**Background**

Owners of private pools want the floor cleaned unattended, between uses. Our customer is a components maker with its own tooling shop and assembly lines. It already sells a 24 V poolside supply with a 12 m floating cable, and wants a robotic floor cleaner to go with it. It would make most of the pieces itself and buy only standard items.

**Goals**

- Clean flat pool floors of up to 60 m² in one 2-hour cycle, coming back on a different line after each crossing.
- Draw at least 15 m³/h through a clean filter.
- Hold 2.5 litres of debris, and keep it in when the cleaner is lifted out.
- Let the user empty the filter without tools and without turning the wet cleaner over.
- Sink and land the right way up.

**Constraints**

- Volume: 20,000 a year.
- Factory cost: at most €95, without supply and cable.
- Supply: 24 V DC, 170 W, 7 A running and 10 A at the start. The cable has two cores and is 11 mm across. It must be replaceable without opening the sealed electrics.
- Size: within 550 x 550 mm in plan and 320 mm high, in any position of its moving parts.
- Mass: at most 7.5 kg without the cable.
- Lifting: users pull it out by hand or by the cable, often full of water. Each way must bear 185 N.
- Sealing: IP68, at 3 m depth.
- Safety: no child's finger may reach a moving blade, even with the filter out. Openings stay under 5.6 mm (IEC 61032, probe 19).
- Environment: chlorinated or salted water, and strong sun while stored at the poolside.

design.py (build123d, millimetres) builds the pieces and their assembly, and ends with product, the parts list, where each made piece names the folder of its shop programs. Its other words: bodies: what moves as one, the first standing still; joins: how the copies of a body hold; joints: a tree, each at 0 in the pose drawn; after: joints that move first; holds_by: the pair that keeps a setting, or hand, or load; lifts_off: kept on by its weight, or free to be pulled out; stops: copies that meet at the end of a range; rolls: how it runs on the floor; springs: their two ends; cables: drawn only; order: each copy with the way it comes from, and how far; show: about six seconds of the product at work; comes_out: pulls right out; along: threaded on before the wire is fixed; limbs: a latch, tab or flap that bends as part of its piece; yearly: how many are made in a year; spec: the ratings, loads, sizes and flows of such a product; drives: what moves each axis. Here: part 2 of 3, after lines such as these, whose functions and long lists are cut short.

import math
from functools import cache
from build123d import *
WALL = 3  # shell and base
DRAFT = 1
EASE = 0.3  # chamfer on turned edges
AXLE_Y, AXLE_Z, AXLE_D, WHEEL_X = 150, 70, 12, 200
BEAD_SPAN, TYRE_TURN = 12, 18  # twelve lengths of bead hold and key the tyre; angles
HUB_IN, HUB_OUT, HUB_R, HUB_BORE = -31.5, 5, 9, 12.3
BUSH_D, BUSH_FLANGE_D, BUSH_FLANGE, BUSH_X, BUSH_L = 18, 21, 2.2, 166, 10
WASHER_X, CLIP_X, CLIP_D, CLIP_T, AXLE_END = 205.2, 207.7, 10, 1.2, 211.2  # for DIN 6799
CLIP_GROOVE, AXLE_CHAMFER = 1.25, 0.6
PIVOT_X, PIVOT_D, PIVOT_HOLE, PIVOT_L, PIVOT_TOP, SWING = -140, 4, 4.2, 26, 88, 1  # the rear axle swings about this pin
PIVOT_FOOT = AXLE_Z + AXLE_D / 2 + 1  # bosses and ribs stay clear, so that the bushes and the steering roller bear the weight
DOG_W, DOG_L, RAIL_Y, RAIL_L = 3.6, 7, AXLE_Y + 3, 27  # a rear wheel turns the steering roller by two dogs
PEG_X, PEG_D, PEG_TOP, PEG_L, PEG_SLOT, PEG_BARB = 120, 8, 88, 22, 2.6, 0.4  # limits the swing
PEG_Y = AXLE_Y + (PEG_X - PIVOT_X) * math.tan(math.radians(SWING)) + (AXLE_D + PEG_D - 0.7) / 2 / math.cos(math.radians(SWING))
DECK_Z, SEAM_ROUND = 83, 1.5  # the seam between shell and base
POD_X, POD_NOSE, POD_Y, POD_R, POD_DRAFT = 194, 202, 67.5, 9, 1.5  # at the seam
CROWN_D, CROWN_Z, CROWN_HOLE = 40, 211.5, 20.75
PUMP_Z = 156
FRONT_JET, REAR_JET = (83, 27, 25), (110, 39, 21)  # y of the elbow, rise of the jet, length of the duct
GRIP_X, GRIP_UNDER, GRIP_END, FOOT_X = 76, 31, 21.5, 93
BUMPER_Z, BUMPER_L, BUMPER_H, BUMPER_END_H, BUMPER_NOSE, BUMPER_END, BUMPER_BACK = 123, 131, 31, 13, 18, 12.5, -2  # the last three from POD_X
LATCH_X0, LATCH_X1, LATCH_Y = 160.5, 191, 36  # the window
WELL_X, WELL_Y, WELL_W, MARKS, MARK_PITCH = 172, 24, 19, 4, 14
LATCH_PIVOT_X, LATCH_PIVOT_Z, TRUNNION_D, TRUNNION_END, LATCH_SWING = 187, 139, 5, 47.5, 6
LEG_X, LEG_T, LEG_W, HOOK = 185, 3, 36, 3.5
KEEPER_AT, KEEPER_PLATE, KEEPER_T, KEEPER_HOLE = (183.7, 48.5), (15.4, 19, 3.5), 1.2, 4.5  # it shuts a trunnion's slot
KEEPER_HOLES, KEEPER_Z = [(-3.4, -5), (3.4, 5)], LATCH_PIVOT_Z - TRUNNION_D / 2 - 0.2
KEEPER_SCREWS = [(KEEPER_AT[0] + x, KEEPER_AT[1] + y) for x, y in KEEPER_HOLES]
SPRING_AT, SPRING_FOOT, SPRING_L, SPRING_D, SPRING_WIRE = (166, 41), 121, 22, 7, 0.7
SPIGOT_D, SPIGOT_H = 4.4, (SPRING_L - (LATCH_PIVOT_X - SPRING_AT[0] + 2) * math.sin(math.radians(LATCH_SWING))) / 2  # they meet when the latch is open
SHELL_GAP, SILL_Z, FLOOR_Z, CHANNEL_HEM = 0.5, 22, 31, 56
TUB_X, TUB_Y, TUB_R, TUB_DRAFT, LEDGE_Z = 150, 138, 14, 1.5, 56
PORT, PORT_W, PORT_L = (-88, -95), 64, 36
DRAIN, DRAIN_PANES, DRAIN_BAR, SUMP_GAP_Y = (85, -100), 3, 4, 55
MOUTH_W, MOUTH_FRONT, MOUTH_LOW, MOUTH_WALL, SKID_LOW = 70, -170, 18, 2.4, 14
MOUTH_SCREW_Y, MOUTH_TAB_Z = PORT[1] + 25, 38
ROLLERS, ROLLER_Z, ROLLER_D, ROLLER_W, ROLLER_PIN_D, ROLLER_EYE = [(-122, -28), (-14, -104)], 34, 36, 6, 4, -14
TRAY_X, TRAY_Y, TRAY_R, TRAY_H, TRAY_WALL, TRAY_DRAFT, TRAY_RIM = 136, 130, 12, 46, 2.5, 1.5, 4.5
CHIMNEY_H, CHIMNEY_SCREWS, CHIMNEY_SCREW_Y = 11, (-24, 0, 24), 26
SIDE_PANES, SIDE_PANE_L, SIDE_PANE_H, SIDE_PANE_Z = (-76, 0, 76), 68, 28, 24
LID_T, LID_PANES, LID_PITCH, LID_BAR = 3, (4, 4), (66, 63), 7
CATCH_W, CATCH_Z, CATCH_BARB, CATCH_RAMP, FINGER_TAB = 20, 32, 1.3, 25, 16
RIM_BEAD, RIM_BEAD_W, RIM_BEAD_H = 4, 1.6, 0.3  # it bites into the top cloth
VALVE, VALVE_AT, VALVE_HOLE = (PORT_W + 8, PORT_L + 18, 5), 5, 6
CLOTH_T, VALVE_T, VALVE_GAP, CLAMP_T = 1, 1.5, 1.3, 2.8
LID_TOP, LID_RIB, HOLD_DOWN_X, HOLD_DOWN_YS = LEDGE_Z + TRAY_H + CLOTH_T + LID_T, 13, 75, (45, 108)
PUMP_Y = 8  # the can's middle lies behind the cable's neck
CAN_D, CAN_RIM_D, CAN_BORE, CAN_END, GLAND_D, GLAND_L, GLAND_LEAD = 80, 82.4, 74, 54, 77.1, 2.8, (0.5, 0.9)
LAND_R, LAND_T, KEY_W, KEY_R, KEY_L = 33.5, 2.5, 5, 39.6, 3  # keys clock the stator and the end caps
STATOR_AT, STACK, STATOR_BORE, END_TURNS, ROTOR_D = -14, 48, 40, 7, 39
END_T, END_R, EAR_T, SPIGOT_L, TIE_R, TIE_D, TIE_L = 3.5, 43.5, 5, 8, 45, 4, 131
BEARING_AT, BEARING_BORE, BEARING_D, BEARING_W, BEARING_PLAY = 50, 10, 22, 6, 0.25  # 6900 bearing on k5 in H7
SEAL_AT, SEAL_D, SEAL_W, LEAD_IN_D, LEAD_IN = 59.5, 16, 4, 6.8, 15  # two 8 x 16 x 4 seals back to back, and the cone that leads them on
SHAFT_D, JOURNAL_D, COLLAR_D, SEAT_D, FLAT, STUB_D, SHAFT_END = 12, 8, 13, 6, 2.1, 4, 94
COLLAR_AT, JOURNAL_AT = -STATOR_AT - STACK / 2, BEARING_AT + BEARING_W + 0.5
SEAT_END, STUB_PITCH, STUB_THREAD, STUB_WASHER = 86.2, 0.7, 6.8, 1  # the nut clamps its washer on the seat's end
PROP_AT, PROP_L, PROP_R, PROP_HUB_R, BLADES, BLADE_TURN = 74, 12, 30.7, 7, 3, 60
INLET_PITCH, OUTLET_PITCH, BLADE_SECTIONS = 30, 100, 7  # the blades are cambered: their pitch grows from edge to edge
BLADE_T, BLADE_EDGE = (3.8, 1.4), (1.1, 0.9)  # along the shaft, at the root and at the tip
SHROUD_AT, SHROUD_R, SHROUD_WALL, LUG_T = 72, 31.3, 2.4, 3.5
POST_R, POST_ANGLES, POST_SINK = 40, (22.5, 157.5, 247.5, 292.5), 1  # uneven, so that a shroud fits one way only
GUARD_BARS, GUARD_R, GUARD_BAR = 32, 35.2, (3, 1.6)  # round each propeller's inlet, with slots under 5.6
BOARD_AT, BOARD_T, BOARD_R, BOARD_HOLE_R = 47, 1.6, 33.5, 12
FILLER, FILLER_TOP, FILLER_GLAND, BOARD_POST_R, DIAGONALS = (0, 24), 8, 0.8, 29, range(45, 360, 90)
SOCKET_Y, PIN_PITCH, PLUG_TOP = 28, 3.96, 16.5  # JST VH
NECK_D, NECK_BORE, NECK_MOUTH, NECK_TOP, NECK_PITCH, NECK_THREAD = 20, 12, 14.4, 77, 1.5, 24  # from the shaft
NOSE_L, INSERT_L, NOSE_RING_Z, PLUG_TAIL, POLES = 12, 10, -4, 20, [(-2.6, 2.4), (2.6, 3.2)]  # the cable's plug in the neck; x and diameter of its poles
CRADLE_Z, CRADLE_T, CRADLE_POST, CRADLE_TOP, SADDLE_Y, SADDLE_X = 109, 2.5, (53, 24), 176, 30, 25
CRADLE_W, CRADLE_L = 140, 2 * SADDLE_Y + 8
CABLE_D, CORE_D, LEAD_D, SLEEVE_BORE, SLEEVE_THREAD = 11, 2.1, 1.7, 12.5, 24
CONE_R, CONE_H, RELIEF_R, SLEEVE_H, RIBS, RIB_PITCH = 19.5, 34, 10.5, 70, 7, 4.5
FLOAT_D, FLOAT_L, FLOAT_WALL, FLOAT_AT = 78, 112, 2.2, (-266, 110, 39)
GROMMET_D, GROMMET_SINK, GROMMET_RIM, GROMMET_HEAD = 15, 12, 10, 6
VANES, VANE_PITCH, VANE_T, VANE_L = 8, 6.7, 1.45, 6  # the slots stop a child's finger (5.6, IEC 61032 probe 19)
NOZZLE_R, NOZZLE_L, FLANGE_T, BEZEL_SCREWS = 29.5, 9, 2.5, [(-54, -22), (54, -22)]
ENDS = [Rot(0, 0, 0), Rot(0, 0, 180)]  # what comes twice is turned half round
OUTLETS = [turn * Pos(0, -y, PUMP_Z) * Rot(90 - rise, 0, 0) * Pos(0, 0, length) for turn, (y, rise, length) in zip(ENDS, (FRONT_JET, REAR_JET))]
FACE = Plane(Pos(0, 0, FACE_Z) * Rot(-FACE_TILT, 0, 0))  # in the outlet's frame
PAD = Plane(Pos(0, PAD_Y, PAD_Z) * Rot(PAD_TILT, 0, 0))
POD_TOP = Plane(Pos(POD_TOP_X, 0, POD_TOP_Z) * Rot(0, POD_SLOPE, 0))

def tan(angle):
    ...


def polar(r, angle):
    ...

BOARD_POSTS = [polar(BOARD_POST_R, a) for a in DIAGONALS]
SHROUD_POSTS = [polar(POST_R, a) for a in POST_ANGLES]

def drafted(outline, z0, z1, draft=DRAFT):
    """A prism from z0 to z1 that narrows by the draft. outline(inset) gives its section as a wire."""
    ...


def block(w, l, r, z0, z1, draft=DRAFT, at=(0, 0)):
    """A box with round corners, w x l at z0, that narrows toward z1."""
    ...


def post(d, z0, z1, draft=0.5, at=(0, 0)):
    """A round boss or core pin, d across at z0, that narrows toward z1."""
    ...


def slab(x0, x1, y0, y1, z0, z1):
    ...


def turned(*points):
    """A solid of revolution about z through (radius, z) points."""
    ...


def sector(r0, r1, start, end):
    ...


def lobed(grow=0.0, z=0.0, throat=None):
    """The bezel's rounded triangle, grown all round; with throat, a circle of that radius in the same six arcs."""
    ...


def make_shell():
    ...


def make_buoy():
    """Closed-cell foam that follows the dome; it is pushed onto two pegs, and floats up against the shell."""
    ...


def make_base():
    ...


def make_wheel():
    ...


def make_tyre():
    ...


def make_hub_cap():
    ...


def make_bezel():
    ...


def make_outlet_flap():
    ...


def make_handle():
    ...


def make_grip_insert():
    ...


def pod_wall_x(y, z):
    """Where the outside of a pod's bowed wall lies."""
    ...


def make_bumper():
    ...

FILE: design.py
def finger_well(grow, z0, z1):
    """The notch in a latch, open toward the ridge."""
    def outline(inset):
        x, y = WELL_X - LATCH_PIVOT_X + grow - inset, WELL_Y + grow - inset
        with BuildSketch() as sketch:
            with BuildLine():
                ThreePointArc((x - 14, -y), (x, 0), (x - 14, y))
                Polyline((x - 14, y), (-50, y), (-50, -y), (x - 14, -y))
            make_face()
        return sketch.wire()
    return drafted(outline, z0, z1)


LATCH_TOP = Plane(Pos(-LATCH_PIVOT_X, 0, -LATCH_PIVOT_Z) * POD_TOP.location)
PLATE_X0, PLATE_X1, LATCH_FLOOR = LATCH_X0 + 0.5 - LATCH_PIVOT_X, LATCH_X1 - 1.2 - LATCH_PIVOT_X, SPRING_FOOT - LATCH_PIVOT_Z
HOOK_Z, LATCH_EAVE = DECK_Z - WALL - 0.4 - LATCH_PIVOT_Z, 4.3
SHELF_X, SHELF_W = SPRING_AT[0] + 1.2 - LATCH_PIVOT_X, 11  # the spring's shelf


def under_plate(inset=0.0):
    """The latch plate's outline, carried down with draft."""
    return block(PLATE_X1 - PLATE_X0 - 2 * inset, 2 * LATCH_Y - 1 - 2 * inset, 1.8, 16, LATCH_FLOOR - 2.5, 0.6, at=((PLATE_X0 + PLATE_X1) / 2, 0))


def make_latch():
    leg, spring = LEG_X - LATCH_PIVOT_X, (SPRING_AT[0] - LATCH_PIVOT_X, SPRING_AT[1])
    nose = pod_wall_x(1, DECK_Z + 14) - WALL - LATCH_PIVOT_X
    with BuildPart() as hollow:  # under the plate, between two cheeks
        add(block(60, 2 * LATCH_Y - 5.6, 1, LATCH_FLOOR - 3, 16, 0.5))
        split(bisect_by=LATCH_TOP.offset(-WALL), keep=Keep.BOTTOM)
        jambs = finger_well(2.5, 16, LATCH_FLOOR - 4) - block(80, 2 * WELL_Y - 8, 1, LATCH_FLOOR - 5, 17)  # between them the fingers reach under the plate
        add([jambs, slab(leg - 1, 10, -LATCH_Y, LATCH_Y, LATCH_EAVE, 16)], mode=Mode.SUBTRACT)
    with BuildPart() as latch:
        add(under_plate())
        add(hollow.part, mode=Mode.SUBTRACT)
        add(block(LEG_T + 0.7, LEG_W, 0.5, 12, HOOK_Z - 8, 0.5, at=(leg - LEG_T / 2, 0)))
        split(bisect_by=LATCH_TOP, keep=Keep.BOTTOM)
        add(finger_well(0, 16, LATCH_FLOOR - 4), mode=Mode.SUBTRACT)
        add([Plane.XZ.location * post(TRUNNION_D, side * (LATCH_Y - 2), side * TRUNNION_END, 0) for side in (1, -1)])
        add(block(SHELF_W + 0.6, 1.6, 0.3, LATCH_FLOOR, 6, 0.5, (SHELF_X, LATCH_Y - 1.05)))
        add([block(SHELF_W, 12, 1, LATCH_FLOOR, LATCH_FLOOR - 3.5, at=(SHELF_X, spring[1] - 1.5)), post(SPIGOT_D, LATCH_FLOOR, LATCH_FLOOR + SPIGOT_H, 1, spring)])
        with BuildSketch(Plane.XZ):  # hook
            Polygon((leg - 1, HOOK_Z), (leg - 1, HOOK_Z - 8), (leg - 0.3, HOOK_Z - 8), (leg + HOOK, HOOK_Z - 1), (leg + HOOK, HOOK_Z), align=None)
        extrude(amount=LEG_W / 2 - 2, both=True)
        with BuildSketch(Plane.XZ):  # the nose that rests on the pod's wall
            Polygon((leg - 1, HOOK_Z + 10), (nose, HOOK_Z + 17), (nose - 0.1, HOOK_Z + 21), (leg - 1, HOOK_Z + 40), align=None)
        extrude(amount=1.1, both=True)
        with BuildSketch(LATCH_TOP):  # raised arrows for the finger
            with Locations((-8.5, 0)), GridLocations(0, MARK_PITCH, 1, MARKS):
                Polygon((6, -5.5), (6, 5.5), (-5, 0), align=None)
                Polygon((4.7, -3.3), (4.7, 3.3), (-2, 0), align=None, mode=Mode.SUBTRACT)
        extrude(amount=0.8, dir=(0, 0, 1))
    return latch.solid()


def make_latch_keeper():
    with BuildPart() as keeper:
        with BuildSketch():
            RectangleRounded(*KEEPER_PLATE)
            with Locations(*KEEPER_HOLES):
                Circle(KEEPER_HOLE / 2, mode=Mode.SUBTRACT)
        extrude(amount=KEEPER_T)
    return keeper.solid()


def make_sleeve():
    """Bend relief and coupling nut: its inner cone holds the cable's plug in the motor's neck."""
    bore, tapped = SLEEVE_BORE / 2, (NECK_D - NECK_PITCH) / 2
    with BuildPart() as sleeve:
        with BuildSketch(Plane.XZ):
            with BuildLine():
                ThreePointArc((CONE_R, 0), (17.4, 18), (RELIEF_R + 0.5, CONE_H))
                Polyline((RELIEF_R + 0.5, CONE_H), (RELIEF_R, CONE_H + 1), (RELIEF_R - 0.5, SLEEVE_H - 4), (RELIEF_R + 1, SLEEVE_H - 2), (RELIEF_R + 1, SLEEVE_H - 0.6),
                         (RELIEF_R + 0.4, SLEEVE_H), (bore + 1.5, SLEEVE_H), (bore, SLEEVE_H - 3), (bore + 0.35, CONE_H - 1), (tapped, CONE_H - 6.5), (tapped, SLEEVE_THREAD), (NECK_D / 2, SLEEVE_THREAD), (NECK_D / 2, 0.6),
                         (NECK_D / 2 + 0.6, 0), (NECK_D / 2 + 2.3, 0), (NECK_D / 2 + 2.55, 25), (NECK_D / 2 + 3.6, 25), (CONE_R - 4.1, 12), (CONE_R - 2.5, 0), (CONE_R, 0))
            make_face()
        revolve(axis=Axis.Z)
        for k in range(RIBS):
            z = CONE_H + 1 + k * RIB_PITCH
            add(turned((RELIEF_R - 1.8, z + 0.2), (RELIEF_R + 1, z), (RELIEF_R + 1, z + 1.9), (RELIEF_R - 1.8, z + 1.7)), mode=Mode.SUBTRACT)
            side = 1 if k % 2 else -1
            add(slab(-3 + 2.5 * side, 3 + 2.5 * side, -12, 12, z + 0.2, z + 1.7), mode=Mode.SUBTRACT)
        for turn in ENDS:  # spanner flats
            add(turn * slab(-15, 15, 16.8, 25, 13, 30), mode=Mode.SUBTRACT)
    return sleeve.solid()


def make_float_half():
    """A cup with a tube for the cable; two are hot-plate welded rim to rim. A grommet in each end grips the cable."""
    r, high, bore = FLOAT_D / 2, FLOAT_L / 2, GROMMET_D / 2 - 0.55
    with BuildPart() as half:
        with BuildSketch(Plane.XZ):
            with BuildLine():
                out = [(r, 0), (r - 4.5, high / 2 - 1), (r - 14, high - 9)]
                inside = [(r - FLOAT_WALL, 0), (r - 4.5 - 1.05 * FLOAT_WALL, high / 2 - 1), (r - 14 - 0.85 * FLOAT_WALL, high - 9 - 0.55 * FLOAT_WALL)]
                for flank, end in ((out, (bore + 4, high)), (inside, (bore + 3.4, high - FLOAT_WALL))):
                    TangentArc(flank[-1], end, tangent=ThreePointArc(*flank) % 1)
                Polyline((bore + 4, high), (bore + 0.55, high), (bore, 0), (bore + 2.2, 0), (bore + 2.75, high - FLOAT_WALL - 0.6), (bore + 3.4, high - FLOAT_WALL))
                Line(out[0], inside[0])
            make_face()
        revolve(axis=Axis.Z)
    return half.solid()


def mouth_hood(wall):
    """The intake's hood, about the middle of its port at the ceiling of the base's pocket; with a wall, the passage."""
    front, low = MOUTH_FRONT - PORT[1] + wall, MOUTH_LOW - LEDGE_Z + WALL
    back, roof = PORT_L / 2 + 0.4 - wall * 0.9, -wall
    with BuildPart() as part:
        with BuildSketch(Plane.YZ) as side:
            Polygon((front, low - wall), (back + 0.6, low - wall), (back, roof), (-PORT_L / 2 - 3 + wall / 2, roof), (front + 0.3, low + 17 - wall), align=None)
            fillet(side.vertices().sort_by(Axis.X)[1], 14 - wall)
        extrude(amount=MOUTH_W, both=True)
        add(block(MOUTH_W - 2 * wall, 200, 1, low - wall - 1, 1), mode=Mode.INTERSECT)
    return part.solid()


def skid_side():
    """A skid seen from the side."""
    front, low = MOUTH_FRONT - PORT[1] - 2, SKID_LOW - LEDGE_Z + WALL
    with BuildSketch() as skid:
        Polygon((front, low), (PORT_L / 2, low), (PORT_L / 2 - 0.2, low + 7), (front + 14, low + 7), (front + 10, low + 20), (front + 0.4, low + 20), align=None)
        fillet(skid.vertices().sort_by(Axis.X)[0], 8)
        fillet(skid.vertices().group_by(Axis.Y)[-1].sort_by(Axis.X)[0], 7)
    return Plane.YZ.location * skid.face()


def mouth_screw_well():
    return post(9.8, MOUTH_LOW - LEDGE_Z + WALL - 1, MOUTH_TAB_Z - LEDGE_Z + WALL - 2.5, 1, (0, MOUTH_SCREW_Y - PORT[1]))


def make_mouth():
    ceiling, screw = LEDGE_Z - WALL, (0, MOUTH_SCREW_Y - PORT[1])
    with BuildPart() as skids:
        extrude(skid_side(), MOUTH_W, both=True)
        add(block(MOUTH_W + 2.4, 200, 1, SKID_LOW - ceiling - 1, 0), mode=Mode.INTERSECT)
        add(block(MOUTH_W - 3, 200, 1, SKID_LOW - ceiling - 1, 0), mode=Mode.SUBTRACT)
    with BuildPart() as spigot:
        add(block(PORT_W + 0.1, PORT_L + 0.1, 4, -1, 8))
        chamfer(spigot.faces().sort_by(Axis.Z)[-1].edges(), 1.1, 2.4, reference=spigot.faces().sort_by(Axis.Z)[-1])
    with BuildPart() as mouth:
        add([mouth_hood(0), spigot.part, skids.part, post(14, MOUTH_LOW - ceiling, MOUTH_TAB_Z - ceiling, 1, screw)])
        add([mouth_hood(MOUTH_WALL), block(PORT_W - 3.9, PORT_L - 3.9, 2, -4, 11), mouth_screw_well(), post(4.6, -30, -5, 0, screw)], mode=Mode.SUBTRACT)
    return mouth.solid()


def make_duct(jet):
    """From the flap's seat back to the mitre, where the shroud meets it."""
    _, rise, length = jet
    with BuildPart() as rim:
        add(drafted(lambda i: lobed(-i - 0.1), 0, 16))
        add(drafted(lambda i: lobed(-2.4 + i), 0, 16), mode=Mode.SUBTRACT)
        split(bisect_by=FACE.offset(-WALL), keep=Keep.BOTTOM)
        add(block(200, 100, 1, -1, 17, at=(0, 18)), mode=Mode.INTERSECT)
    with BuildPart() as duct:
        add(drafted(lambda i: lobed(-i), 0, -FLANGE_T))
        add(post(2 * (SHROUD_R + SHROUD_WALL) + 0.8, -1, -length - 15, 0.8))
        add(rim.part)
        add(turned((0, 0), (NOZZLE_R, 0), (NOZZLE_R + 0.1, -1.2), (SHROUD_R + 0.2, -NOZZLE_L), (SHROUD_R + 0.7, -length - 16), (0, -length - 16)), mode=Mode.SUBTRACT)
        vanes = [place * block(VANE_T, 70, 0.3, 0, -VANE_L) for place in GridLocations(VANE_PITCH, 0, VANES, 1).local_locations]
        vanes.append(block(70, VANE_T, 0.3, 0, -VANE_L))
        add([vane & post(2 * SHROUD_R + 2, 1, -VANE_L - 1, 0) for vane in vanes])
        split(bisect_by=Plane(Pos(0, 0, -length) * Rot(rise / 2, 0, 0)).offset(0.2))
        add([post(3.9, 1, -4, 0, at) for at in BEZEL_SCREWS], mode=Mode.SUBTRACT)
    return duct.solid()


def make_front_duct():
    return make_duct(FRONT_JET)


def make_rear_duct():
    return make_duct(REAR_JET)


def post_pockets():
    return [post(6.3, -1, POST_SINK, 0, at) for at in SHROUD_POSTS]


def make_shroud(jet, side):
    """The tube round a propeller, from its bell mouth to the mitre."""
    elbow, rise, _ = jet
    length = elbow - SHROUD_AT - side * PUMP_Y
    end, out = length + 15, SHROUD_R + SHROUD_WALL + 0.5
    with BuildPart() as shroud:
        add(turned((SHROUD_R + 2.7, 0), (out + 2.3, 0), (out + 2.2, FLANGE_T), (out, 5), (out - end * tan(0.55), end),
                   (SHROUD_R + end * tan(0.55), end), (SHROUD_R, 4), (SHROUD_R + 0.8, 1.5)))
        add([Rot(0, 0, a) * block(11, 9.6, 4, 0, LUG_T, at=(POST_R - 0.8, 0)) for a in POST_ANGLES])
        add(post_pockets() + [post(3.3, -1, LUG_T + 1, 0, at) for at in SHROUD_POSTS], mode=Mode.SUBTRACT)
        split(bisect_by=Plane(Pos(0, 0, length) * Rot(-rise / 2, 0, 0)).offset(-0.2), keep=Keep.BOTTOM)
    return shroud.solid()


def make_front_shroud():
    return make_shroud(FRONT_JET, -1)


def make_rear_shroud():
    return make_shroud(REAR_JET, 1)


NECK = Pos(0, 0, PUMP_Y) * Plane.ZX.location  # in the can's frame, z along the neck


def neck_bore():
    floor, seat = NECK_TOP - NOSE_L - INSERT_L, NECK_MOUTH / 2 - (NOSE_L + INSERT_L) * tan(0.5)
    return NECK * turned((0, 30), (NECK_BORE / 2 - 0.25, 30), (NECK_BORE / 2, floor), (seat, floor), (NECK_MOUTH / 2, NECK_TOP - 1), (NECK_MOUTH / 2 + 0.5, NECK_TOP), (0, NECK_TOP))


def make_can():
    """One moulding with the cable's neck. The stator stops on a land, which has a gap for its key and one for the supply's cores."""
    out, rim, bore, gland, floor = CAN_D / 2, CAN_RIM_D / 2, CAN_BORE / 2, GLAND_D / 2, CAN_END - GLAND_L
    half = [(out, floor - 3), (rim, floor - 0.5), (rim, CAN_END), (gland + GLAND_LEAD[0], CAN_END), (gland, CAN_END - GLAND_LEAD[1]), (gland, floor), (bore + EASE, floor), (bore + 0.03, floor - EASE)]
    land = [(bore, COLLAR_AT), (LAND_R, COLLAR_AT), (LAND_R + 0.05, COLLAR_AT - LAND_T), (bore - 0.35, COLLAR_AT - LAND_T)]
    with BuildPart() as can:
        add(turned(*half[:-1], (bore, floor - EASE), *land, *[(r, -z) for r, z in reversed(half)]))
        add(NECK * turned((0, out - 2), (NECK_D / 2, out - 2), (NECK_D / 2, NECK_TOP - 0.8), (NECK_D / 2 - 0.8, NECK_TOP), (0, NECK_TOP)))
        add([block(KEY_W + 0.1, END_R - KEY_R, 0.5, side * (floor - 2), side * (CAN_END + KEY_L), 0.6, (0, (KEY_R + END_R) / 2)) for side in (1, -1)])
        gaps = [block(w, 6, 0.5, COLLAR_AT - LAND_T - 0.5, COLLAR_AT + 0.5, at=(0, side * (bore - 3.8))) for w, side in ((9, 1), (KEY_W + 0.4, -1))]
        add([neck_bore(), *gaps], mode=Mode.SUBTRACT)
    return can.solid()


def make_grommet():
    """Its plug is squeezed between the cable and the float."""
    bore, seat = CABLE_D / 2 - 0.25, GROMMET_D / 2 + 0.15
    with BuildPart() as grommet:
        add(turned((bore, -GROMMET_SINK), (seat - 0.6, -GROMMET_SINK), (seat, 1 - GROMMET_SINK), (seat, 0), (GROMMET_RIM, 0),
                   (GROMMET_RIM, GROMMET_HEAD - 2), (GROMMET_RIM - 2, GROMMET_HEAD), (bore, GROMMET_HEAD)))
    return grommet.solid()


def end_cap_holes():
    top = SHROUD_AT - CAN_END + POST_SINK
    holes = [post(TIE_D + 0.5, -1, EAR_T + 1, 0, polar(TIE_R, a)) for a in DIAGONALS]
    holes += [post(2.45, top + 1, top - 10, 0.5, at) for at in SHROUD_POSTS]
    holes += [post(2.45, BOARD_AT - CAN_END - 1, 1.4, 0.5, at) for at in BOARD_POSTS]
    holes.append(block(KEY_W + 0.3, 8, 0.3, END_T + 0.5, -0.5, at=(0, KEY_R + 3.8)))
    return holes + [post(3.5, -4, FILLER_TOP, 0, FILLER), post(6.8, FILLER_TOP - FILLER_GLAND, FILLER_TOP + 1, 0, FILLER)]


def make_end_cap():
    """It carries a bearing and two seals, and the bars that guard the propeller's inlet."""
    seat, spigot, boss, gland = BEARING_D / 2, CAN_BORE / 2 - 0.05, BEARING_D / 2 + 3, SEAL_D / 2
    mouth, seal, posts = BEARING_AT - CAN_END, SEAL_AT - CAN_END, SHROUD_AT - CAN_END
    shoulder, nose = mouth + BEARING_W + BEARING_PLAY, seal + 2 * SEAL_W + 0.5
    with BuildPart() as cap:
        add(turned((seat + 0.4, mouth), (boss, mouth), (boss + 0.1, 0), (spigot - 2.8, 0), (spigot - 2.6, -SPIGOT_L), (spigot - 0.6, -SPIGOT_L), (spigot, 1.5 - SPIGOT_L),
                   (spigot, 0), (END_R, 0), (END_R - 0.1, END_T), (boss, END_T), (gland + 2.8, seal + 1), (gland + 2.6, nose), (gland + 0.4, nose), (gland, nose - 0.5), (gland, seal),
                   (6.5, seal), (6.55, shoulder + 0.6), (seat - 1.6, shoulder + 0.6), (seat - 1.5, shoulder), (seat, shoulder), (seat, mouth + 0.4)))
        rib = block(GUARD_R - gland - 1.5, 2, 0.3, END_T - 0.5, nose - 2, at=((GUARD_R + gland + 1.5) / 2, 0)) & turned((0, 0), (POST_R, 0), (POST_R, EAR_T - 0.3), (gland, nose - 3), (0, nose - 3))
        bosses = [Rot(0, 0, POST_ANGLES[0] + a) * rib for a in range(0, 360, 45)]
        bosses += [post(11.5, 0, EAR_T, 1.5, polar(TIE_R, a)) for a in DIAGONALS]
        bosses += [post(6.6, END_T, posts + POST_SINK, 1, at) for at in SHROUD_POSTS]
        bosses += [Rot(0, 0, a) * block(3.4, 1.5, 0.3, END_T - 1, posts - 0.2, 0.5, (GUARD_R + 1.5, 0)) for a in POST_ANGLES]
        bosses += [post(6.4, 0, BOARD_AT - CAN_END, 1, at) for at in BOARD_POSTS]
        add(bosses + [post(10, END_T, FILLER_TOP, 1, FILLER), post(8, 0, -3, 1, FILLER)])
        with PolarLocations(GUARD_R, GUARD_BARS):
            add(block(*GUARD_BAR, 0.6, END_T - 1, posts - 0.2, 0.5))
        add(end_cap_holes(), mode=Mode.SUBTRACT)
    return cap.solid()


def shaft_profile(middle):
    """(radius, z) from a bearing's shoulder, which is middle across, to the end. The bearing passes clear over the seals' track."""
    cone = (JOURNAL_D - LEAD_IN_D) / 2
    steps = [(middle, BEARING_AT, EASE, EASE), (BEARING_BORE, JOURNAL_AT, EASE, EASE), (JOURNAL_D, PROP_AT, cone, cone / tan(LEAD_IN)),
             (SEAT_D, SEAT_END, EASE, EASE), (STUB_D, SHAFT_END, 0.5, 0.5)]
    return [corner for (d, z, drop, run), (after, *_) in zip(steps, [*steps[1:], (0,)]) for corner in ((d / 2, z - run), (d / 2 - drop, z), (after / 2, z))]


def make_shaft():
    with BuildPart() as shaft:
        add(turned((COLLAR_D / 2, COLLAR_AT), (SHAFT_D / 2, COLLAR_AT), *shaft_profile(SHAFT_D), *[(r, -z) for r, z in reversed(shaft_profile(COLLAR_D))]))
        add([slab(-5, 5, FLAT, 5, *sorted((side * PROP_AT, side * SHAFT_END))) for side in (1, -1)], mode=Mode.SUBTRACT)
    return shaft.solid()


def blade_rise(angle):
    """How far a blade has climbed along the shaft at this angle from its inlet edge."""
    return angle / 360 * (INLET_PITCH + (OUTLET_PITCH - INLET_PITCH) * angle / BLADE_TURN / 2)


def blade_plane(angle):
    """The radial plane at this angle, with its origin on the shaft and level with the blade's middle."""
    inlet = (PROP_L - blade_rise(BLADE_TURN)) / 2
    return Plane(Pos(0, 0, inlet + blade_rise(angle)) * Rot(0, 0, angle) * Plane.XZ.location)


def make_propeller():
    """Its blades thin toward their edges and tips, and the tips follow the shroud over their whole width."""
    inner, outer = PROP_HUB_R - 1, PROP_R + 0.5
    with BuildPart() as blade:
        for k in range(BLADE_SECTIONS):
            share = k / (BLADE_SECTIONS - 1)
            root, tip = (edge + (middle - edge) * 4 * share * (1 - share) for middle, edge in zip(BLADE_T, BLADE_EDGE))
            with BuildSketch(blade_plane(share * BLADE_TURN)):
                Polygon((inner, -root / 2), (outer, -tip / 2), (outer, tip / 2), (inner, root / 2), align=None)
        loft()
        add(post(2 * PROP_R, -1, PROP_L + 1, 0), mode=Mode.INTERSECT)
    with BuildPart() as propeller:
        add(post(2 * PROP_HUB_R, 0, PROP_L, 0.6))
        with PolarLocations(0, BLADES):
            add(blade.part)
        add(post(SEAT_D + 0.26, 0, PROP_L) - block(10, 4, 1, PROP_L, 0, 0.5, (0, FLAT + 2.03)), mode=Mode.SUBTRACT)
    return propeller.solid()


def cradle_bores():
    top = CRADLE_TOP - CRADLE_Z
    return [post(11.2, -1, top - CRADLE_T, DRAFT, (a * CRADLE_POST[0], b * CRADLE_POST[1])) for a in (1, -1) for b in (1, -1)]


def make_cradle():
    (x, y), top = CRADLE_POST, CRADLE_TOP - CRADLE_Z
    with BuildPart() as cradle:
        add(block(CRADLE_W, CRADLE_L, 8, 0, CRADLE_T))
        with GridLocations(2 * x, 2 * y, 2, 2):
            add(post(15.6, 1, top, DRAFT))
        with GridLocations(2 * x, 0, 2, 1):
            add(block(2.4, 2 * y, 0.3, 1, 40, 0.5))
        with GridLocations(0, 2 * SADDLE_Y, 1, 2):
            add([block(2 * SADDLE_X, 2.2, 0.5, 1, 18, 0.5), block(2 * x, 2.1, 0.5, 1, 9, 0.5)])
        with Locations((0, 0, PUMP_Z - CRADLE_Z)):
            Cylinder(CAN_D / 2, 100, rotation=(90, 0, 0), mode=Mode.SUBTRACT)
        add(cradle_bores(), mode=Mode.SUBTRACT)
        with GridLocations(2 * x, 2 * y, 2, 2):
            add(post(4.6, top - 4, top + 1, 0), mode=Mode.SUBTRACT)
    return cradle.solid()


def make_board():
    with BuildPart() as board:
        with BuildSketch():
            Circle(BOARD_R)
            Circle(BOARD_HOLE_R, mode=Mode.SUBTRACT)
            with Locations(*BOARD_POSTS):
                Circle(1.6, mode=Mode.SUBTRACT)
            with Locations(*[(x, side * SOCKET_Y) for side, poles in ((1, 2), (-1, 3)) for x, _ in pin_row(poles)]):
                Circle(0.85, mode=Mode.SUBTRACT)
        extrude(amount=BOARD_T)
    return board.solid()


def make_axle():
    r, groove = AXLE_D / 2, CLIP_D / 2
    half = [(r, CLIP_X), (groove, CLIP_X), (groove, CLIP_X + CLIP_GROOVE), (r, CLIP_X + CLIP_GROOVE), (r, AXLE_END - AXLE_CHAMFER), (r - AXLE_CHAMFER, AXLE_END), (0, AXLE_END)]
    with BuildPart() as axle:
        add(turned(*half, *[(radius, -z) for radius, z in reversed(half)]))
        with Locations((0, 0, PIVOT_X)):
            Cylinder(PIVOT_HOLE / 2, AXLE_D + 1, rotation=(90, 0, 0), mode=Mode.SUBTRACT)
    return axle.solid()


def make_bush():
    bore, out = AXLE_D / 2 + 0.12, BUSH_D / 2
    with BuildPart() as bush:
        add(turned((bore + 0.5, -BUSH_L), (out - 0.6, -BUSH_L), (out - 0.1, 0.6 - BUSH_L), (out, 0), (BUSH_FLANGE_D / 2, 0), (BUSH_FLANGE_D / 2 - 0.1, BUSH_FLANGE),
                   (bore, BUSH_FLANGE), (bore + 0.11, 0.4 - BUSH_L)))
    return bush.solid()


def make_steering_roller():
    """The bush in the long slot. Its wheel turns it, so it rolls under the slot's roof against the travel and swings the axle
    within 50 mm of each reversal, whatever the load; at the stop it slips."""
    bore, tip = AXLE_D / 2 + 0.3, BUSH_FLANGE + DOG_L
    with BuildPart() as dogs:
        add(turned((bore, 1), (HUB_R, 1), (HUB_R - 0.1, tip), (bore + 0.1, tip)))
        add(block(2 * HUB_R + 2, DOG_W, 0.5, 1, tip, 0.5), mode=Mode.INTERSECT)
    with BuildPart() as roller:
        add([make_bush(), dogs.part])
    return roller.solid()


def make_steering_pin():
    """A split pin with a finger tab. Its barbs spring out under the base's boss, and let go when its tips are pinched."""
    r, tip, catch = PEG_D / 2 - 0.1, PEG_D / 2 + PEG_BARB, PIVOT_FOOT - PEG_TOP - 0.2
    with BuildPart() as peg:
        add(turned((0, -PEG_L), (r - 1, -PEG_L), (r, 1.5 - PEG_L), (r, 0), (0, 0)))
        add(turned((0, catch), (tip, catch), (tip, catch - 0.8), (r, catch - 3.2), (0, catch - 3.2)) & slab(-5, 5, -1.8, 1.8, -PEG_L, 0))
        with BuildSketch(Plane.XZ):
            RectangleRounded(13, 9, 1.5, align=(Align.CENTER, Align.MIN))
        extrude(amount=1.5, both=True)
        with BuildSketch(Plane.XZ), Locations((0, -1 - PEG_L)):
            SlotOverall(2 * PEG_L, PEG_SLOT, rotation=90)
        extrude(amount=PEG_D, both=True, taper=-0.6, mode=Mode.SUBTRACT)
    return peg.solid()


def make_roller():
    bore, out, half = ROLLER_PIN_D / 2 + 0.15, ROLLER_D / 2, ROLLER_W / 2
    with BuildPart() as roller:
        with BuildSketch(Plane.XZ) as section:
            side = [(bore, half), (bore + 2, half), (bore + 2.3, 1.1), (out - 3.4, 1.1), (out - 3.1, half), (out - 0.15, half)]
            Polygon(*side, (out, 0), *[(r, -z) for r, z in reversed(side)], align=None)
            fillet(section.vertices().group_by(Axis.X)[-2], 1.8)
        revolve(axis=Axis.Z)
    return roller.solid()


def make_roller_pin():
    with BuildPart() as pin:
        add(Plane.YZ.location * post(ROLLER_PIN_D, ROLLER_EYE + 4.5, 8, 0))
        add(block(10.4, 11, 2.5, -0.4, ROLLER_PIN_D / 2, at=(ROLLER_EYE + 0.2, 0)))
        add(post(3.9, -1, 3, 0, (ROLLER_EYE, 0)), mode=Mode.SUBTRACT)
    return pin.solid()


def tray_body(wall, top=TRAY_H):
    grow = 2 * top * tan(TRAY_DRAFT) - 2 * wall
    return block(2 * TRAY_X + grow, 2 * TRAY_Y + grow, TRAY_R - wall + top * tan(TRAY_DRAFT), top, wall, TRAY_DRAFT)


RIM_X, RIM_Y = (size + TRAY_H * tan(TRAY_DRAFT) + TRAY_RIM for size in (TRAY_X, TRAY_Y))


def side_panes(reach=3):
    return [Plane.YZ.location * block(SIDE_PANE_L, SIDE_PANE_H, 4, TRAY_X - 4, TRAY_X + reach, -DRAFT, at=(y, SIDE_PANE_Z)) for y in SIDE_PANES]


def chimney_bore():
    return block(PORT_W + 0.7, PORT_L + 0.7, 4.3, -1, CHIMNEY_H + 1, at=PORT)


def make_filter_tray():
    """The flaps are clamped at the tray's ends, and open toward its middle."""
    screws = [(PORT[0] + x, PORT[1] - CHIMNEY_SCREW_Y) for x in CHIMNEY_SCREWS]
    ridge = lambda inset, z0, z1, draft: block(2 * (RIM_X - inset), 2 * (RIM_Y - inset), TRAY_R + 5 - inset, z0, z1, draft)
    with BuildPart() as tray:
        add([tray_body(0), ridge(0, TRAY_H, TRAY_H - TRAY_WALL, DRAFT)])
        add([turn * block(CATCH_W + 4, 1.9, 0.4, TRAY_H - 1, CATCH_Z, 0.5, (0, RIM_Y - 1.05)) for turn in ENDS])
        add(ridge(RIM_BEAD, TRAY_H, TRAY_H + RIM_BEAD_H, 30) - ridge(RIM_BEAD + RIM_BEAD_W, TRAY_H, TRAY_H + RIM_BEAD_H, -30))
        add(tray_body(TRAY_WALL, TRAY_H + 1), mode=Mode.SUBTRACT)
        chimney = [block(PORT_W + 4.8, PORT_L + 4.8, 6.3, 1, CHIMNEY_H, at=PORT), block(2 * CHIMNEY_SCREWS[-1], 2, 0.5, 1, CHIMNEY_H, at=screws[1])]
        chimney += [post(d, 1, top, 0.5, at) for at in screws for d, top in ((7.6, CHIMNEY_H), (VALVE_HOLE, CHIMNEY_H + VALVE_GAP))]  # the clamp seats on the spigots
        add([turn * wall for wall in chimney for turn in ENDS])
        lead_in = block(PORT_W + 3, PORT_L + 3, 5.5, -0.2, 1.2, 42, PORT)
        cuts = [chimney_bore(), lead_in, *side_panes(), *(post(2.9, CHIMNEY_H + 2, 1.5, 0.5, at) for at in screws)]
        add([turn * cut for cut in cuts for turn in ENDS], mode=Mode.SUBTRACT)
    return tray.solid()


BARB_Z = CATCH_Z - TRAY_H - CLOTH_T - 0.1  # in the lid's frame
FINGER_TAB_Z = BARB_Z - 1.4


def catch_windows():
    """The room over each barb and each finger tab."""
    rooms = [block(CATCH_W + 1.5, l, 0.3, LID_T + 1, floor, 0.6, at=(0, RIM_Y + y)) for l, y, floor in ((3.6, -1.45, BARB_Z), (FINGER_TAB + 4, FINGER_TAB / 2 + 4, FINGER_TAB_Z))]
    return [turn * room for room in rooms for turn in ENDS]


def lid_panes():
    pane = block(LID_PITCH[0] - LID_BAR, LID_PITCH[1] - LID_BAR, 5, LID_T + 0.5, -0.5)
    return [place * pane for place in GridLocations(*LID_PITCH, *LID_PANES).local_locations]

def make_filter_lid():
    """One hook at each end, free of the skirt; lifting its finger tab lets it go. At work the shell's ribs hold the lid down."""
    sole, tip = FINGER_TAB_Z - 2.2, FINGER_TAB + 2
    with BuildPart() as hook:
        with BuildSketch(Plane.YZ):
            heel = (BARB_Z - 0.5 - sole) * tan(CATCH_RAMP) - CATCH_BARB
            Polygon((-CATCH_BARB, 0), (-CATCH_BARB, BARB_Z - 0.5), (heel, sole), (tip + 1, sole), (tip + 1, 0), align=None)
        extrude(amount=CATCH_W, both=True)
        add(block(CATCH_W, 2 * tip, 5, 0, sole - 1), mode=Mode.INTERSECT)
    with BuildPart() as ribs:  # against the suction; low under the pump, whose cradle bears on them
        with GridLocations(LID_PITCH[0], 0, LID_PANES[0] + 1, 1):
            add(block(2.2, LID_PANES[1] * LID_PITCH[1] + 2.2, 0.6, LID_T - 1, LID_T + LID_RIB))
        with GridLocations(0, LID_PITCH[1], 1, LID_PANES[1] + 1):
            add(block(LID_PANES[0] * LID_PITCH[0] + 2.2, 2.2, 0.6, LID_T - 1, LID_T + LID_RIB))
        rooms = (CRADLE_W + 3, CRADLE_L + 3, CRADLE_Z - LID_TOP), (100, 2 * (SHROUD_AT + PUMP_Y + 8), 5)
        add([block(w, l, 1, LID_T + high, LID_T + LID_RIB + 1, -20) for w, l, high in rooms], mode=Mode.SUBTRACT)
    with BuildPart() as lid:
        add(block(2 * RIM_X + 4.7, 2 * RIM_Y + 4.7, TRAY_R + 7.3, LID_T, -4, 0.5))
        add([block(2 * RIM_X + 0.7, 2 * RIM_Y + 0.7, TRAY_R + 5.3, -5, 0, 0.6), block(CATCH_W + 4, 2 * RIM_Y + 10, 1, -5, 0)], mode=Mode.SUBTRACT)
        add([turn * Pos(0, RIM_Y) * hook.solid() for turn in ENDS])
        add(ribs.part)
        add(lid_panes() + catch_windows(), mode=Mode.SUBTRACT)
    return lid.solid()


TOP_CLOTH = 2 * round(RIM_X) - 3, 2 * round(RIM_Y) - 3, TRAY_R + 4  # width, length, corner radius
SIDE_CLOTH = 2 * SIDE_PANES[-1] + SIDE_PANE_L + 12, SIDE_PANE_H + 12, 3


def make_top_cloth():
    with BuildPart() as cloth:
        with BuildSketch():
            RectangleRounded(*TOP_CLOTH)
        extrude(amount=CLOTH_T)
    return cloth.solid()


def make_side_cloth():
    with BuildPart() as cloth:
        with BuildSketch():
            RectangleRounded(*SIDE_CLOTH)
        extrude(amount=CLOTH_T)
    return cloth.solid()


def make_intake_flap():
    with BuildPart() as flap:
        with BuildSketch():
            with Locations((0, VALVE_AT)):
                RectangleRounded(*VALVE)
            with Locations(*[(x, CHIMNEY_SCREW_Y) for x in CHIMNEY_SCREWS]):
                Circle(VALVE_HOLE / 2, mode=Mode.SUBTRACT)
        extrude(amount=VALVE_T)
    return flap.solid()


def make_flap_clamp():
    with BuildPart() as clamp:
        add(block(PORT_W - 2, 8.4, 3, 0, CLAMP_T))
        add([post(3.9, -1, CLAMP_T + 1, 0, (x, 0)) for x in CHIMNEY_SCREWS], mode=Mode.SUBTRACT)
    return clamp.solid()


def make_latch_spring():
    return ring(SPRING_D - 2 * SPRING_WIRE, SPRING_D, SPRING_L)  # the room that its ten coils take


# Bought parts

def ring(bore, out, length):
    with BuildPart() as part:
        with BuildSketch():
            Circle(out / 2)
            Circle(bore / 2, mode=Mode.SUBTRACT)
        extrude(amount=length)
    return part.solid()


def tapping_screw(d, length):
    head, high = 0.95 * d, 0.83 * d
    with BuildPart() as screw:
        add(turned((0, -length), (0.1 * d, -length), (d / 2, 0.8 * d - length), (d / 2, 0), (head, 0), (head, 0.48 * d), (0.62 * d, high), (0, high)))
        with Locations((0, 0, high)), PolarLocations(0, 2, angular_range=180):
            Box(d, d / 5, d, mode=Mode.SUBTRACT)
    return screw.solid()


def make_pivot_pin():
    r = PIVOT_D / 2
    with BuildPart() as pin:
        add(turned((0, 0), (r + 0.04, 0), (r, -PIVOT_L / 2), (r, 0.6 - PIVOT_L), (r - 0.5, -PIVOT_L), (0, -PIVOT_L)))
    return pin.solid()


def make_tie_rod():
    with BuildPart() as rod:
        add(post(TIE_D, 0, -TIE_L, 0))
    return rod.solid()


def lock_nut(d, flats, hexagon, high):
    with BuildPart() as nut:
        with BuildSketch():
            RegularPolygon(flats / 2, 6, major_radius=False)
        extrude(amount=hexagon)
        add(post(0.94 * flats, hexagon, high, 15))
        add(post(d, 0, high, 0), mode=Mode.SUBTRACT)
    return nut.solid()


def o_ring(bore, cord):
    with BuildPart() as part:
        Torus((bore + cord) / 2, cord / 2)
    return part.solid()


def make_clip():
    with BuildPart() as clip:
        with BuildSketch():
            Circle(CLIP_D)
            Circle(CLIP_D / 2, mode=Mode.SUBTRACT)
            with Locations((CLIP_D, 0)):
                Rectangle(2 * CLIP_D, 0.86 * CLIP_D, mode=Mode.SUBTRACT)
        extrude(amount=CLIP_T)
    return clip.solid()


def make_lip_seal():
    """Its back lies at z = 0; the sprung lip faces +z."""
    lip, out = JOURNAL_D / 2, SEAL_D / 2
    with BuildPart() as seal:
        add(turned((lip + 0.6, 0), (out, 0), (out, SEAL_W), (out - 1.2, SEAL_W), (out - 1.2, 1.1), (lip + 1.8, 1.1), (lip + 1.8, 3.5), (lip + 0.5, 3.5), (lip, 2.9), (lip, 2.5), (lip + 0.6, 1.1)))
    return seal.solid()


def make_stator():
    """Twelve wound teeth; the supply's cores pass in a notch of the yoke, and a key of the insulator lies opposite it."""
    with BuildPart() as stator:
        with BuildSketch(Plane.XY.offset(-STACK / 2)):
            Circle(CAN_BORE / 2 - 0.04)  # room for the retaining compound
            Circle(STATOR_BORE / 2, mode=Mode.SUBTRACT)
            with PolarLocations(STATOR_BORE / 2, 12):
                Rectangle(5, 2, mode=Mode.SUBTRACT)
            with Locations((0, CAN_BORE / 2)):
                Rectangle(8, 10, mode=Mode.SUBTRACT)
        extrude(amount=STACK)
        add(post(CAN_BORE - 1.1, -STACK / 2, STACK / 2, -45), mode=Mode.INTERSECT)
        add(block(KEY_W, 4, 0.5, -STACK / 2, -STACK / 2 - KEY_L, 4, (0, 3.2 - CAN_BORE / 2)))
        with PolarLocations(STATOR_BORE / 2 + 2.6, 12, 15):
            add(Plane.YZ.location * block(11, STACK + 2 * END_TURNS, 5, 0, 8.5, 0))
        extrude(Pos(0, 0, 2 - STACK / 2 - END_TURNS) * sector(20.4, 26.4, 270, 300), 4.3, dir=(0, 0, -1))  # the leads leave here
    return stator.solid()


def make_rotor():
    """Eight magnets bonded on a steel hub."""
    with BuildPart() as rotor:
        with BuildSketch(Plane.XY.offset(-STACK / 2)):
            Circle(ROTOR_D / 2)
            Circle(SHAFT_D / 2 + 0.02, mode=Mode.SUBTRACT)
            with PolarLocations(ROTOR_D / 2, 8):
                Rectangle(6, 1.5, mode=Mode.SUBTRACT)
        extrude(amount=STACK)
    return rotor.solid()


def pin_row(poles):
    return [((k - (poles - 1) / 2) * PIN_PITCH, 0) for k in range(poles)]


def make_socket(poles):
    """JST VH header, its lock toward +y."""
    half = poles * PIN_PITCH / 2
    with BuildPart() as socket:
        add([slab(-half, half, -4.8, 2, 0, 3.2), slab(1.2 - half, half - 1.2, 2, 3, 0, 9.4), slab(1.2 - half, half - 1.2, 3, 3.7, 7.4, 8.6)])
        with Locations(*[(x, y, -3.7) for x, y in pin_row(poles)]):
            Box(1.14, 1.14, 14.6, align=(Align.CENTER, Align.CENTER, Align.MIN))
    return socket.solid()


def make_plug(poles):
    half = poles * PIN_PITCH / 2
    with BuildPart() as plug:
        add([slab(-half, half, -4.8, 1.9, 3.2, PLUG_TOP), slab(-2, 2, 1.9, 3.8, 11, 12), slab(-2, 2, 3.8, 4.7, 6, 15), slab(-2, 2, 3.05, 3.8, 6, 7.3)])
        with Locations(*pin_row(poles)):
            Box(1.2, 1.2, 11.2, align=(Align.CENTER, Align.CENTER, Align.MIN), mode=Mode.SUBTRACT)
    return plug.solid()


def make_cable_plug():
    """Two unlike poles, a key and a twist ring, moulded onto the cable; z from the cable's end."""
    with BuildPart() as plug:
        add(turned((0, 0), (7, 0), (8, 18), (12, 26), (12, 44), (16, 44), (16, 60), (10, 60), (10, 66), (0, 66)))
        with Locations((0, 0, 53)), PolarLocations(16, 12):
            Box(2, 2.5, 14, mode=Mode.SUBTRACT)
        add([slab(-1.5, 1.5, 9, 12, 60, 66), post(3, 66, 76, 0, (-4, 0)), post(4, 66, 76, 0, (4, 0))])
    return plug.solid()


def make_pump_socket():
    """Two unlike pins, potted into the neck; z from the neck's top."""
    with BuildPart() as socket:
        add(post(NECK_MOUTH - 0.5, -NOSE_L - INSERT_L, -NOSE_L, 0))
        add([post(d, -NOSE_L, 8 - NOSE_L, 0, (x, 0)) for x, d in POLES])
    return socket.solid()


def make_pump_plug():
    """Moulded onto the cable's jacket and its aramid cord; the collar takes the pull. z from the neck's top."""
    nose, groove, collar, cone = NECK_MOUTH / 2 - 0.2, 5.55, NECK_D / 2 - 1, CROWN_Z + CONE_H - 1 - PUMP_Z - NECK_TOP
    with BuildPart() as plug:
        add(turned((0, -NOSE_L), (nose - 0.5, -NOSE_L), (nose, 1 - NOSE_L), (nose, NOSE_RING_Z - 1.35), (groove, NOSE_RING_Z - 1.35), (groove, NOSE_RING_Z + 1.35), (nose, NOSE_RING_Z + 1.35),
                   (nose, 0), (collar, 0), (collar, cone - 5), (SLEEVE_BORE / 2 + 0.34, cone), (SLEEVE_BORE / 2, cone), (SLEEVE_BORE / 2 - 0.2, PLUG_TAIL), (0, PLUG_TAIL)))
        add([post(d, -NOSE_L, 9 - NOSE_L, 0, (x, 0)) for x, d in POLES], mode=Mode.SUBTRACT)
    return plug.solid()


# Places
PUMP_ENDS = [Pos(0, PUMP_Y, PUMP_Z) * turn * Rot(90, 0, 0) for turn in ENDS]  # z outward, y up
PUMP = PUMP_ENDS[0]  # z toward the handle's end
NECK_END = Pos(0, 0, PUMP_Z + NECK_TOP)
UNDER = Rot(180, 0, 0)  # a screw that is driven upward
FILTER = Pos(0, 0, LEDGE_Z)
INTAKE_SEATS = [turn * FILTER * Pos(*PORT, CHIMNEY_H) * Rot(0, 0, 180) for turn in ENDS]  # z the way a flap opens, y toward its clamp
DRAIN_SEATS = [turn * Pos(*DRAIN, FLOOR_Z) * Rot(0, 180, 0) for turn in ENDS]
CLAMPS = [seat * Pos(0, CHIMNEY_SCREW_Y, VALVE_GAP) for seat in INTAKE_SEATS + DRAIN_SEATS]
KEEPERS = [turn * Pos(KEEPER_AT[0], side * KEEPER_AT[1], KEEPER_Z) * flip for turn in ENDS for side, flip in ((1, Pos(0, 0, -KEEPER_T)), (-1, UNDER))]
BOARD = PUMP * Pos(0, 0, -BOARD_AT) * Rot(0, 0, 180)
SOCKETS = [BOARD * turn * Pos(0, SOCKET_Y, BOARD_T) for turn in ENDS]  # supply (below), motor (above)
FLOAT = Pos(*FLOAT_AT) * Rot(90, 0, 0)
CABLE_END = Pos(FLOAT_AT[0], FLOAT_AT[1] - 150, 16) * Rot(90, 0, 0)
LATCH = Pos(LATCH_PIVOT_X, 0, LATCH_PIVOT_Z)
SIDE_WALL = Pos(TRAY_X - TRAY_WALL + SIDE_PANE_Z * tan(TRAY_DRAFT), 0, SIDE_PANE_Z) * Rot(0, TRAY_DRAFT, 0) * Plane.YZ.location * Pos(0, 0, -CLOTH_T)
# name, side, y of the axle, angle
WHEELS = [("front left wheel", 1, -AXLE_Y, 86), ("front right wheel", -1, -AXLE_Y, 7), ("rear left wheel", 1, AXLE_Y, 48), ("rear right wheel", -1, AXLE_Y, 18)]
STEERED = 2  # the wheel that turns the steering roller
ROLLER_PLACES = [turn * Pos(x, y, ROLLER_Z) for turn in ENDS for x, y in ROLLERS]


def on_axle(side, y, x, angle=0):
    return Pos(side * x, y, AXLE_Z) * Rot(angle, 0, 0) * Plane((0, 0, 0), (0, 1, 0), (side, 0, 0)).location


def on_shaft(y, at=(0, 0)):
    """A place at each end of the pump, z outward."""
    return [end * Pos(*at, y) for end in PUMP_ENDS]


def point(place, *at):
    return [round(v, 3) for v in (place * Pos(*at or (0, 0, 0))).position]


def way(place, *along):
    return [round(b - a, 4) for a, b in zip(point(place), point(place, *along or (0, 0, 1)))]


def copies(name, *numbers):
    return [f"{name}-{n}" for n in numbers]


def put(names, way_in, travel, **more):
    return {"put": [names] if isinstance(names, str) else names, "from": way_in, "travel": travel, **more}


if __name__ == "__main__":
    wheel, tyre, hub_cap, axle, bush, clip = make_wheel(), make_tyre(), make_hub_cap(), make_axle(), make_bush(), make_clip()
    bezel, outlet_flap, bumper, latch, latch_spring = make_bezel(), make_outlet_flap(), make_bumper(), make_latch(), make_latch_spring()
    mouth, roller, roller_pin, intake_flap, side_cloth = make_mouth(), make_roller(), make_roller_pin(), make_intake_flap(), make_side_cloth()
    end_cap, propeller, lip_seal, float_half = make_end_cap(), make_propeller(), make_lip_seal(), make_float_half()
    flap_clamp, grommet, float_halves = make_flap_clamp(), make_grommet(), (FLOAT, FLOAT * UNDER)
    inner_ring, outer_ring, can_ring, filler_ring = ring(BEARING_BORE, 13.8, BEARING_W), ring(13.9, BEARING_D, BEARING_W), o_ring(CAN_BORE, 2), o_ring(4, 1)
    axle_washer, propeller_washer = ring(13, 24, 2.5), ring(4.3, 12, STUB_WASHER)
    tie_rod, nut = make_tie_rod(), lock_nut(TIE_D, 7, 3.2, 5)
    large_screw, medium_screw, small_screw = tapping_screw(4.2, 16), tapping_screw(3.5, 13), tapping_screw(2.9, 9.5)
    stub_screw, latch_keeper, buoy = tapping_screw(4.2, 9.5), make_latch_keeper(), make_buoy()
    bushes = [on_axle(side, y, BUSH_X, angle) for _, side, y, angle in WHEELS]
    assembly = Compound(children=[
        make_base(),  # Base-1
        *[Pos(0, y, AXLE_Z) * Plane.YZ.location * axle for y in (-AXLE_Y, AXLE_Y)],  # Axle
        *[place * bush for k, place in enumerate(bushes) if k != STEERED],  # Bush
        bushes[STEERED] * make_steering_roller(),  # Steering roller-1
        *[on_axle(side, y, WHEEL_X, angle) * wheel for _, side, y, angle in WHEELS],  # Wheel
        *[on_axle(side, y, WHEEL_X, angle) * Rot(0, 0, -TYRE_TURN) * tyre for _, side, y, angle in WHEELS],  # Tyre
        *[on_axle(side, y, WHEEL_X, angle) * hub_cap for _, side, y, angle in WHEELS],  # Hub cap
        *[on_axle(side, y, WASHER_X) * axle_washer for _, side, y, _ in WHEELS],  # Axle washer
        *[on_axle(side, y, CLIP_X) * clip for _, side, y, _ in WHEELS],  # Axle clip
        Pos(PIVOT_X, AXLE_Y, PIVOT_TOP) * make_pivot_pin(),  # Pivot pin-1
        Pos(PEG_X, PEG_Y, PEG_TOP) * make_steering_pin(),  # Steering pin-1
        *[place * Plane.YZ.location * roller for place in ROLLER_PLACES],  # Roller
        *[place * roller_pin for place in ROLLER_PLACES],  # Roller pin
        *[place * Pos(ROLLER_EYE, 0, -0.4) * UNDER * medium_screw for place in ROLLER_PLACES],  # Roller screw
        *[turn * Pos(*PORT, LEDGE_Z - WALL) * mouth for turn in ENDS],  # Intake mouth
        *[turn * Pos(PORT[0], MOUTH_SCREW_Y, MOUTH_TAB_Z - 2.5) * UNDER * large_screw for turn in ENDS],  # Mouth screw
        FILTER * make_filter_tray(),  # Filter tray-1
        *[turn * FILTER * SIDE_WALL * side_cloth for turn in ENDS],  # Side cloth
        *[seat * intake_flap for seat in INTAKE_SEATS],  # Intake flap
        *[seat * intake_flap for seat in DRAIN_SEATS],  # Drain flap
        *[place * flap_clamp for place in CLAMPS],  # Flap clamp
        *[place * Pos(x, 0, CLAMP_T) * medium_screw for place in CLAMPS for x in CHIMNEY_SCREWS],  # Flap screw
        FILTER * Pos(0, 0, TRAY_H) * make_top_cloth(),  # Top cloth-1
        FILTER * Pos(0, 0, TRAY_H + CLOTH_T) * make_filter_lid(),  # Filter lid-1
        make_shell(),  # Shell-1
        PAD.location * make_handle(),  # Handle-1
        PAD.location * make_grip_insert(),  # Grip insert-1
        *[PAD.location * Pos(side * FOOT_X, 0, -WALL) * UNDER * large_screw for side in (1, -1)],  # Handle screw
        *[turn * Pos(POD_X, 0, BUMPER_Z) * bumper for turn in ENDS],  # Bumper
        *[turn * LATCH * latch for turn in ENDS],  # Latch
        *[turn * Pos(*SPRING_AT, SPRING_FOOT) * latch_spring for turn in ENDS],  # Latch spring
        *[place * latch_keeper for place in KEEPERS],  # Latch keeper
        *[turn * Pos(x, side * y, KEEPER_Z - KEEPER_T) * UNDER * stub_screw for turn in ENDS for side in (1, -1) for x, y in KEEPER_SCREWS],  # Latch screw
        *[turn * buoy for turn in ENDS],  # Buoyancy block
        *[outlet * bezel for outlet in OUTLETS],  # Bezel
        *[outlet * outlet_flap for outlet in OUTLETS],  # Outlet flap
        OUTLETS[0] * make_front_duct(),  # Front duct-1
        OUTLETS[1] * make_rear_duct(),  # Rear duct-1
        *[outlet * Pos(*at, -FLANGE_T) * UNDER * medium_screw for outlet in OUTLETS for at in BEZEL_SCREWS],  # Bezel screw
        PUMP * make_can(),  # Motor can-1
        NECK_END * make_pump_socket(),  # Pump socket-1
        NECK_END * make_pump_plug(),  # Pump plug-1
        NECK_END * Pos(0, 0, NOSE_RING_Z) * o_ring(11, 2),  # Plug O-ring-1
        *[half * Pos(0, 0, FLOAT_L / 2) * grommet for half in float_halves],  # Grommet
        Pos(0, 0, CROWN_Z) * make_sleeve(),  # Cable sleeve-1
        PUMP * Pos(0, 0, -STATOR_AT) * make_stator(),  # Stator-1
        PUMP * Pos(0, 0, -STATOR_AT) * make_rotor(),  # Rotor-1
        PUMP * make_shaft(),  # Shaft-1
        *[place * inner_ring for place in on_shaft(BEARING_AT)],  # Bearing inner ring
        *[place * outer_ring for place in on_shaft(BEARING_AT)],  # Bearing outer ring
        *[place * end_cap for place in on_shaft(CAN_END)],  # End cap
        *[place * facing * lip_seal for place in on_shaft(SEAL_AT + SEAL_W) for facing in (UNDER, Pos())],  # Shaft seal
        *[place * can_ring for place in on_shaft(CAN_END - GLAND_L / 2)],  # Can O-ring
        *[place * filler_ring for place in on_shaft(CAN_END + FILLER_TOP - FILLER_GLAND / 2, FILLER)],  # Filler O-ring
        *[place * stub_screw for place in on_shaft(CAN_END + FILLER_TOP, FILLER)],  # Filler screw
        *[on_shaft(TIE_L / 2, polar(TIE_R, a))[0] * tie_rod for a in DIAGONALS],  # Tie rod
        *[on_shaft(CAN_END + EAR_T, polar(TIE_R, a))[end] * nut for end in (0, 1) for a in DIAGONALS],  # Tie nut
        BOARD * make_board(),  # Driver board-1
        *[BOARD * Pos(*at, BOARD_T) * small_screw for at in BOARD_POSTS],  # Board screw
        SOCKETS[0] * make_socket(2),  # Supply socket-1
        SOCKETS[1] * make_socket(3),  # Motor socket-1
        SOCKETS[0] * make_plug(2),  # Supply plug-1
        SOCKETS[1] * make_plug(3),  # Motor plug-1
        *[place * propeller for place in on_shaft(PROP_AT)],  # Propeller
        *[place * propeller_washer for place in on_shaft(SEAT_END)],  # Propeller washer
        *[place * nut for place in on_shaft(SEAT_END + STUB_WASHER)],  # Propeller nut
        on_shaft(SHROUD_AT)[0] * make_front_shroud(),  # Front shroud-1
        on_shaft(SHROUD_AT)[1] * make_rear_shroud(),  # Rear shroud-1
        *[on_shaft(SHROUD_AT + LUG_T, at)[end] * small_screw for end in (0, 1) for at in SHROUD_POSTS],  # Shroud screw
        Pos(0, 0, CRADLE_Z) * make_cradle(),  # Motor cradle-1
        *[Pos(a * CRADLE_POST[0], b * CRADLE_POST[1], CRADLE_TOP - CRADLE_T) * UNDER * large_screw for a in (1, -1) for b in (1, -1)],  # Cradle screw
        *[place * float_half for place in float_halves],  # Float half
        CABLE_END * make_cable_plug(),  # Cable plug-1
    ])

UP, DOWN = [0, 0, 1], [0, 0, -1]
OUTWARD = [[0, -1, 0], [0, 1, 0]]  # at the front and the rear end of the pump
WHITE, BLUE, BLACK, GREY, STEEL = "#f2f2f2 plastic", "#123fb0 plastic", "#1b1b1b plastic", "#a9adb0 plastic", "stainless steel"
STAINLESS = {"material": "stainless steel 316", "finish": STEEL}  # A4


def made(material, finish, **more):
    return {"material": material, "finish": finish, **more}


def thread(male, d, pitch, z0, z1):
    return {"male": male, "d": d, "pitch": pitch, "from": [0, 0, z0], "to": [0, 0, z1]}


PIECES = {
    "Base": made("ASA", BLUE), "Shell": made("ASA", WHITE), "Handle": made("ASA", BLUE), "Grip insert": made("ASA", "#3a3a3c plastic"),
    "Bezel": made("ASA", BLUE), "Outlet flap": made("acetal (POM)", BLACK), "Front duct": made("ABS", BLACK), "Rear duct": made("ABS", BLACK),
    "Bumper": made("TPU", BLACK), "Latch": made("ASA", BLUE), "Latch spring": made("stainless steel 316", STEEL),
    "Wheel": made("acetal (POM)", WHITE), "Tyre": made("TPE", "#262626 rubber"), "Hub cap": made("ASA", BLUE),
    "Latch keeper": made("stainless steel 316", STEEL), "Buoyancy block": made("foam", "#3a3a3c foam"),  # rigid closed-cell polyurethane
    "Axle": made("stainless steel 316", STEEL), "Bush": made("acetal (POM)", WHITE), "Steering roller": made("acetal (POM)", WHITE), "Steering pin": made("acetal (POM)", BLACK),
    "Roller": made("PP", BLACK), "Roller pin": made("acetal (POM)", BLACK), "Intake mouth": made("PP", BLACK),
    "Filter tray": made("PP", GREY), "Filter lid": made("PP", GREY), "Flap clamp": made("PP", GREY), "Intake flap": made("rubber EPDM", "black rubber"),
    "Top cloth": made("felt", "white felt"), "Side cloth": made("felt", "white felt"),  # polypropylene needle felt, which welds to the frames
    "Motor can": made("PBT-GF30", BLACK, threads=[{"male": True, "d": NECK_D, "pitch": NECK_PITCH, "from": point(NECK, 0, 0, NECK_TOP), "to": point(NECK, 0, 0, NECK_TOP - NECK_THREAD)}]),
    "End cap": made("PBT-GF30", BLACK), "Motor cradle": made("PP-GF30", BLACK),
    "Shaft": made("stainless steel 316", STEEL, threads=[thread(True, STUB_D, STUB_PITCH, side * SHAFT_END, side * (SHAFT_END - STUB_THREAD)) for side in (1, -1)]),
    "Cable sleeve": made("PA6", GREY, threads=[thread(False, NECK_D, NECK_PITCH, 0, SLEEVE_THREAD)]), "Grommet": made("rubber NBR", "black rubber"),
    "Propeller": made("PBT-GF30", BLACK), "Front shroud": made("ABS", BLACK), "Rear shroud": made("ABS", BLACK), "Driver board": made("FR4", "green plastic"),
    "Float half": made("PP", WHITE),
}
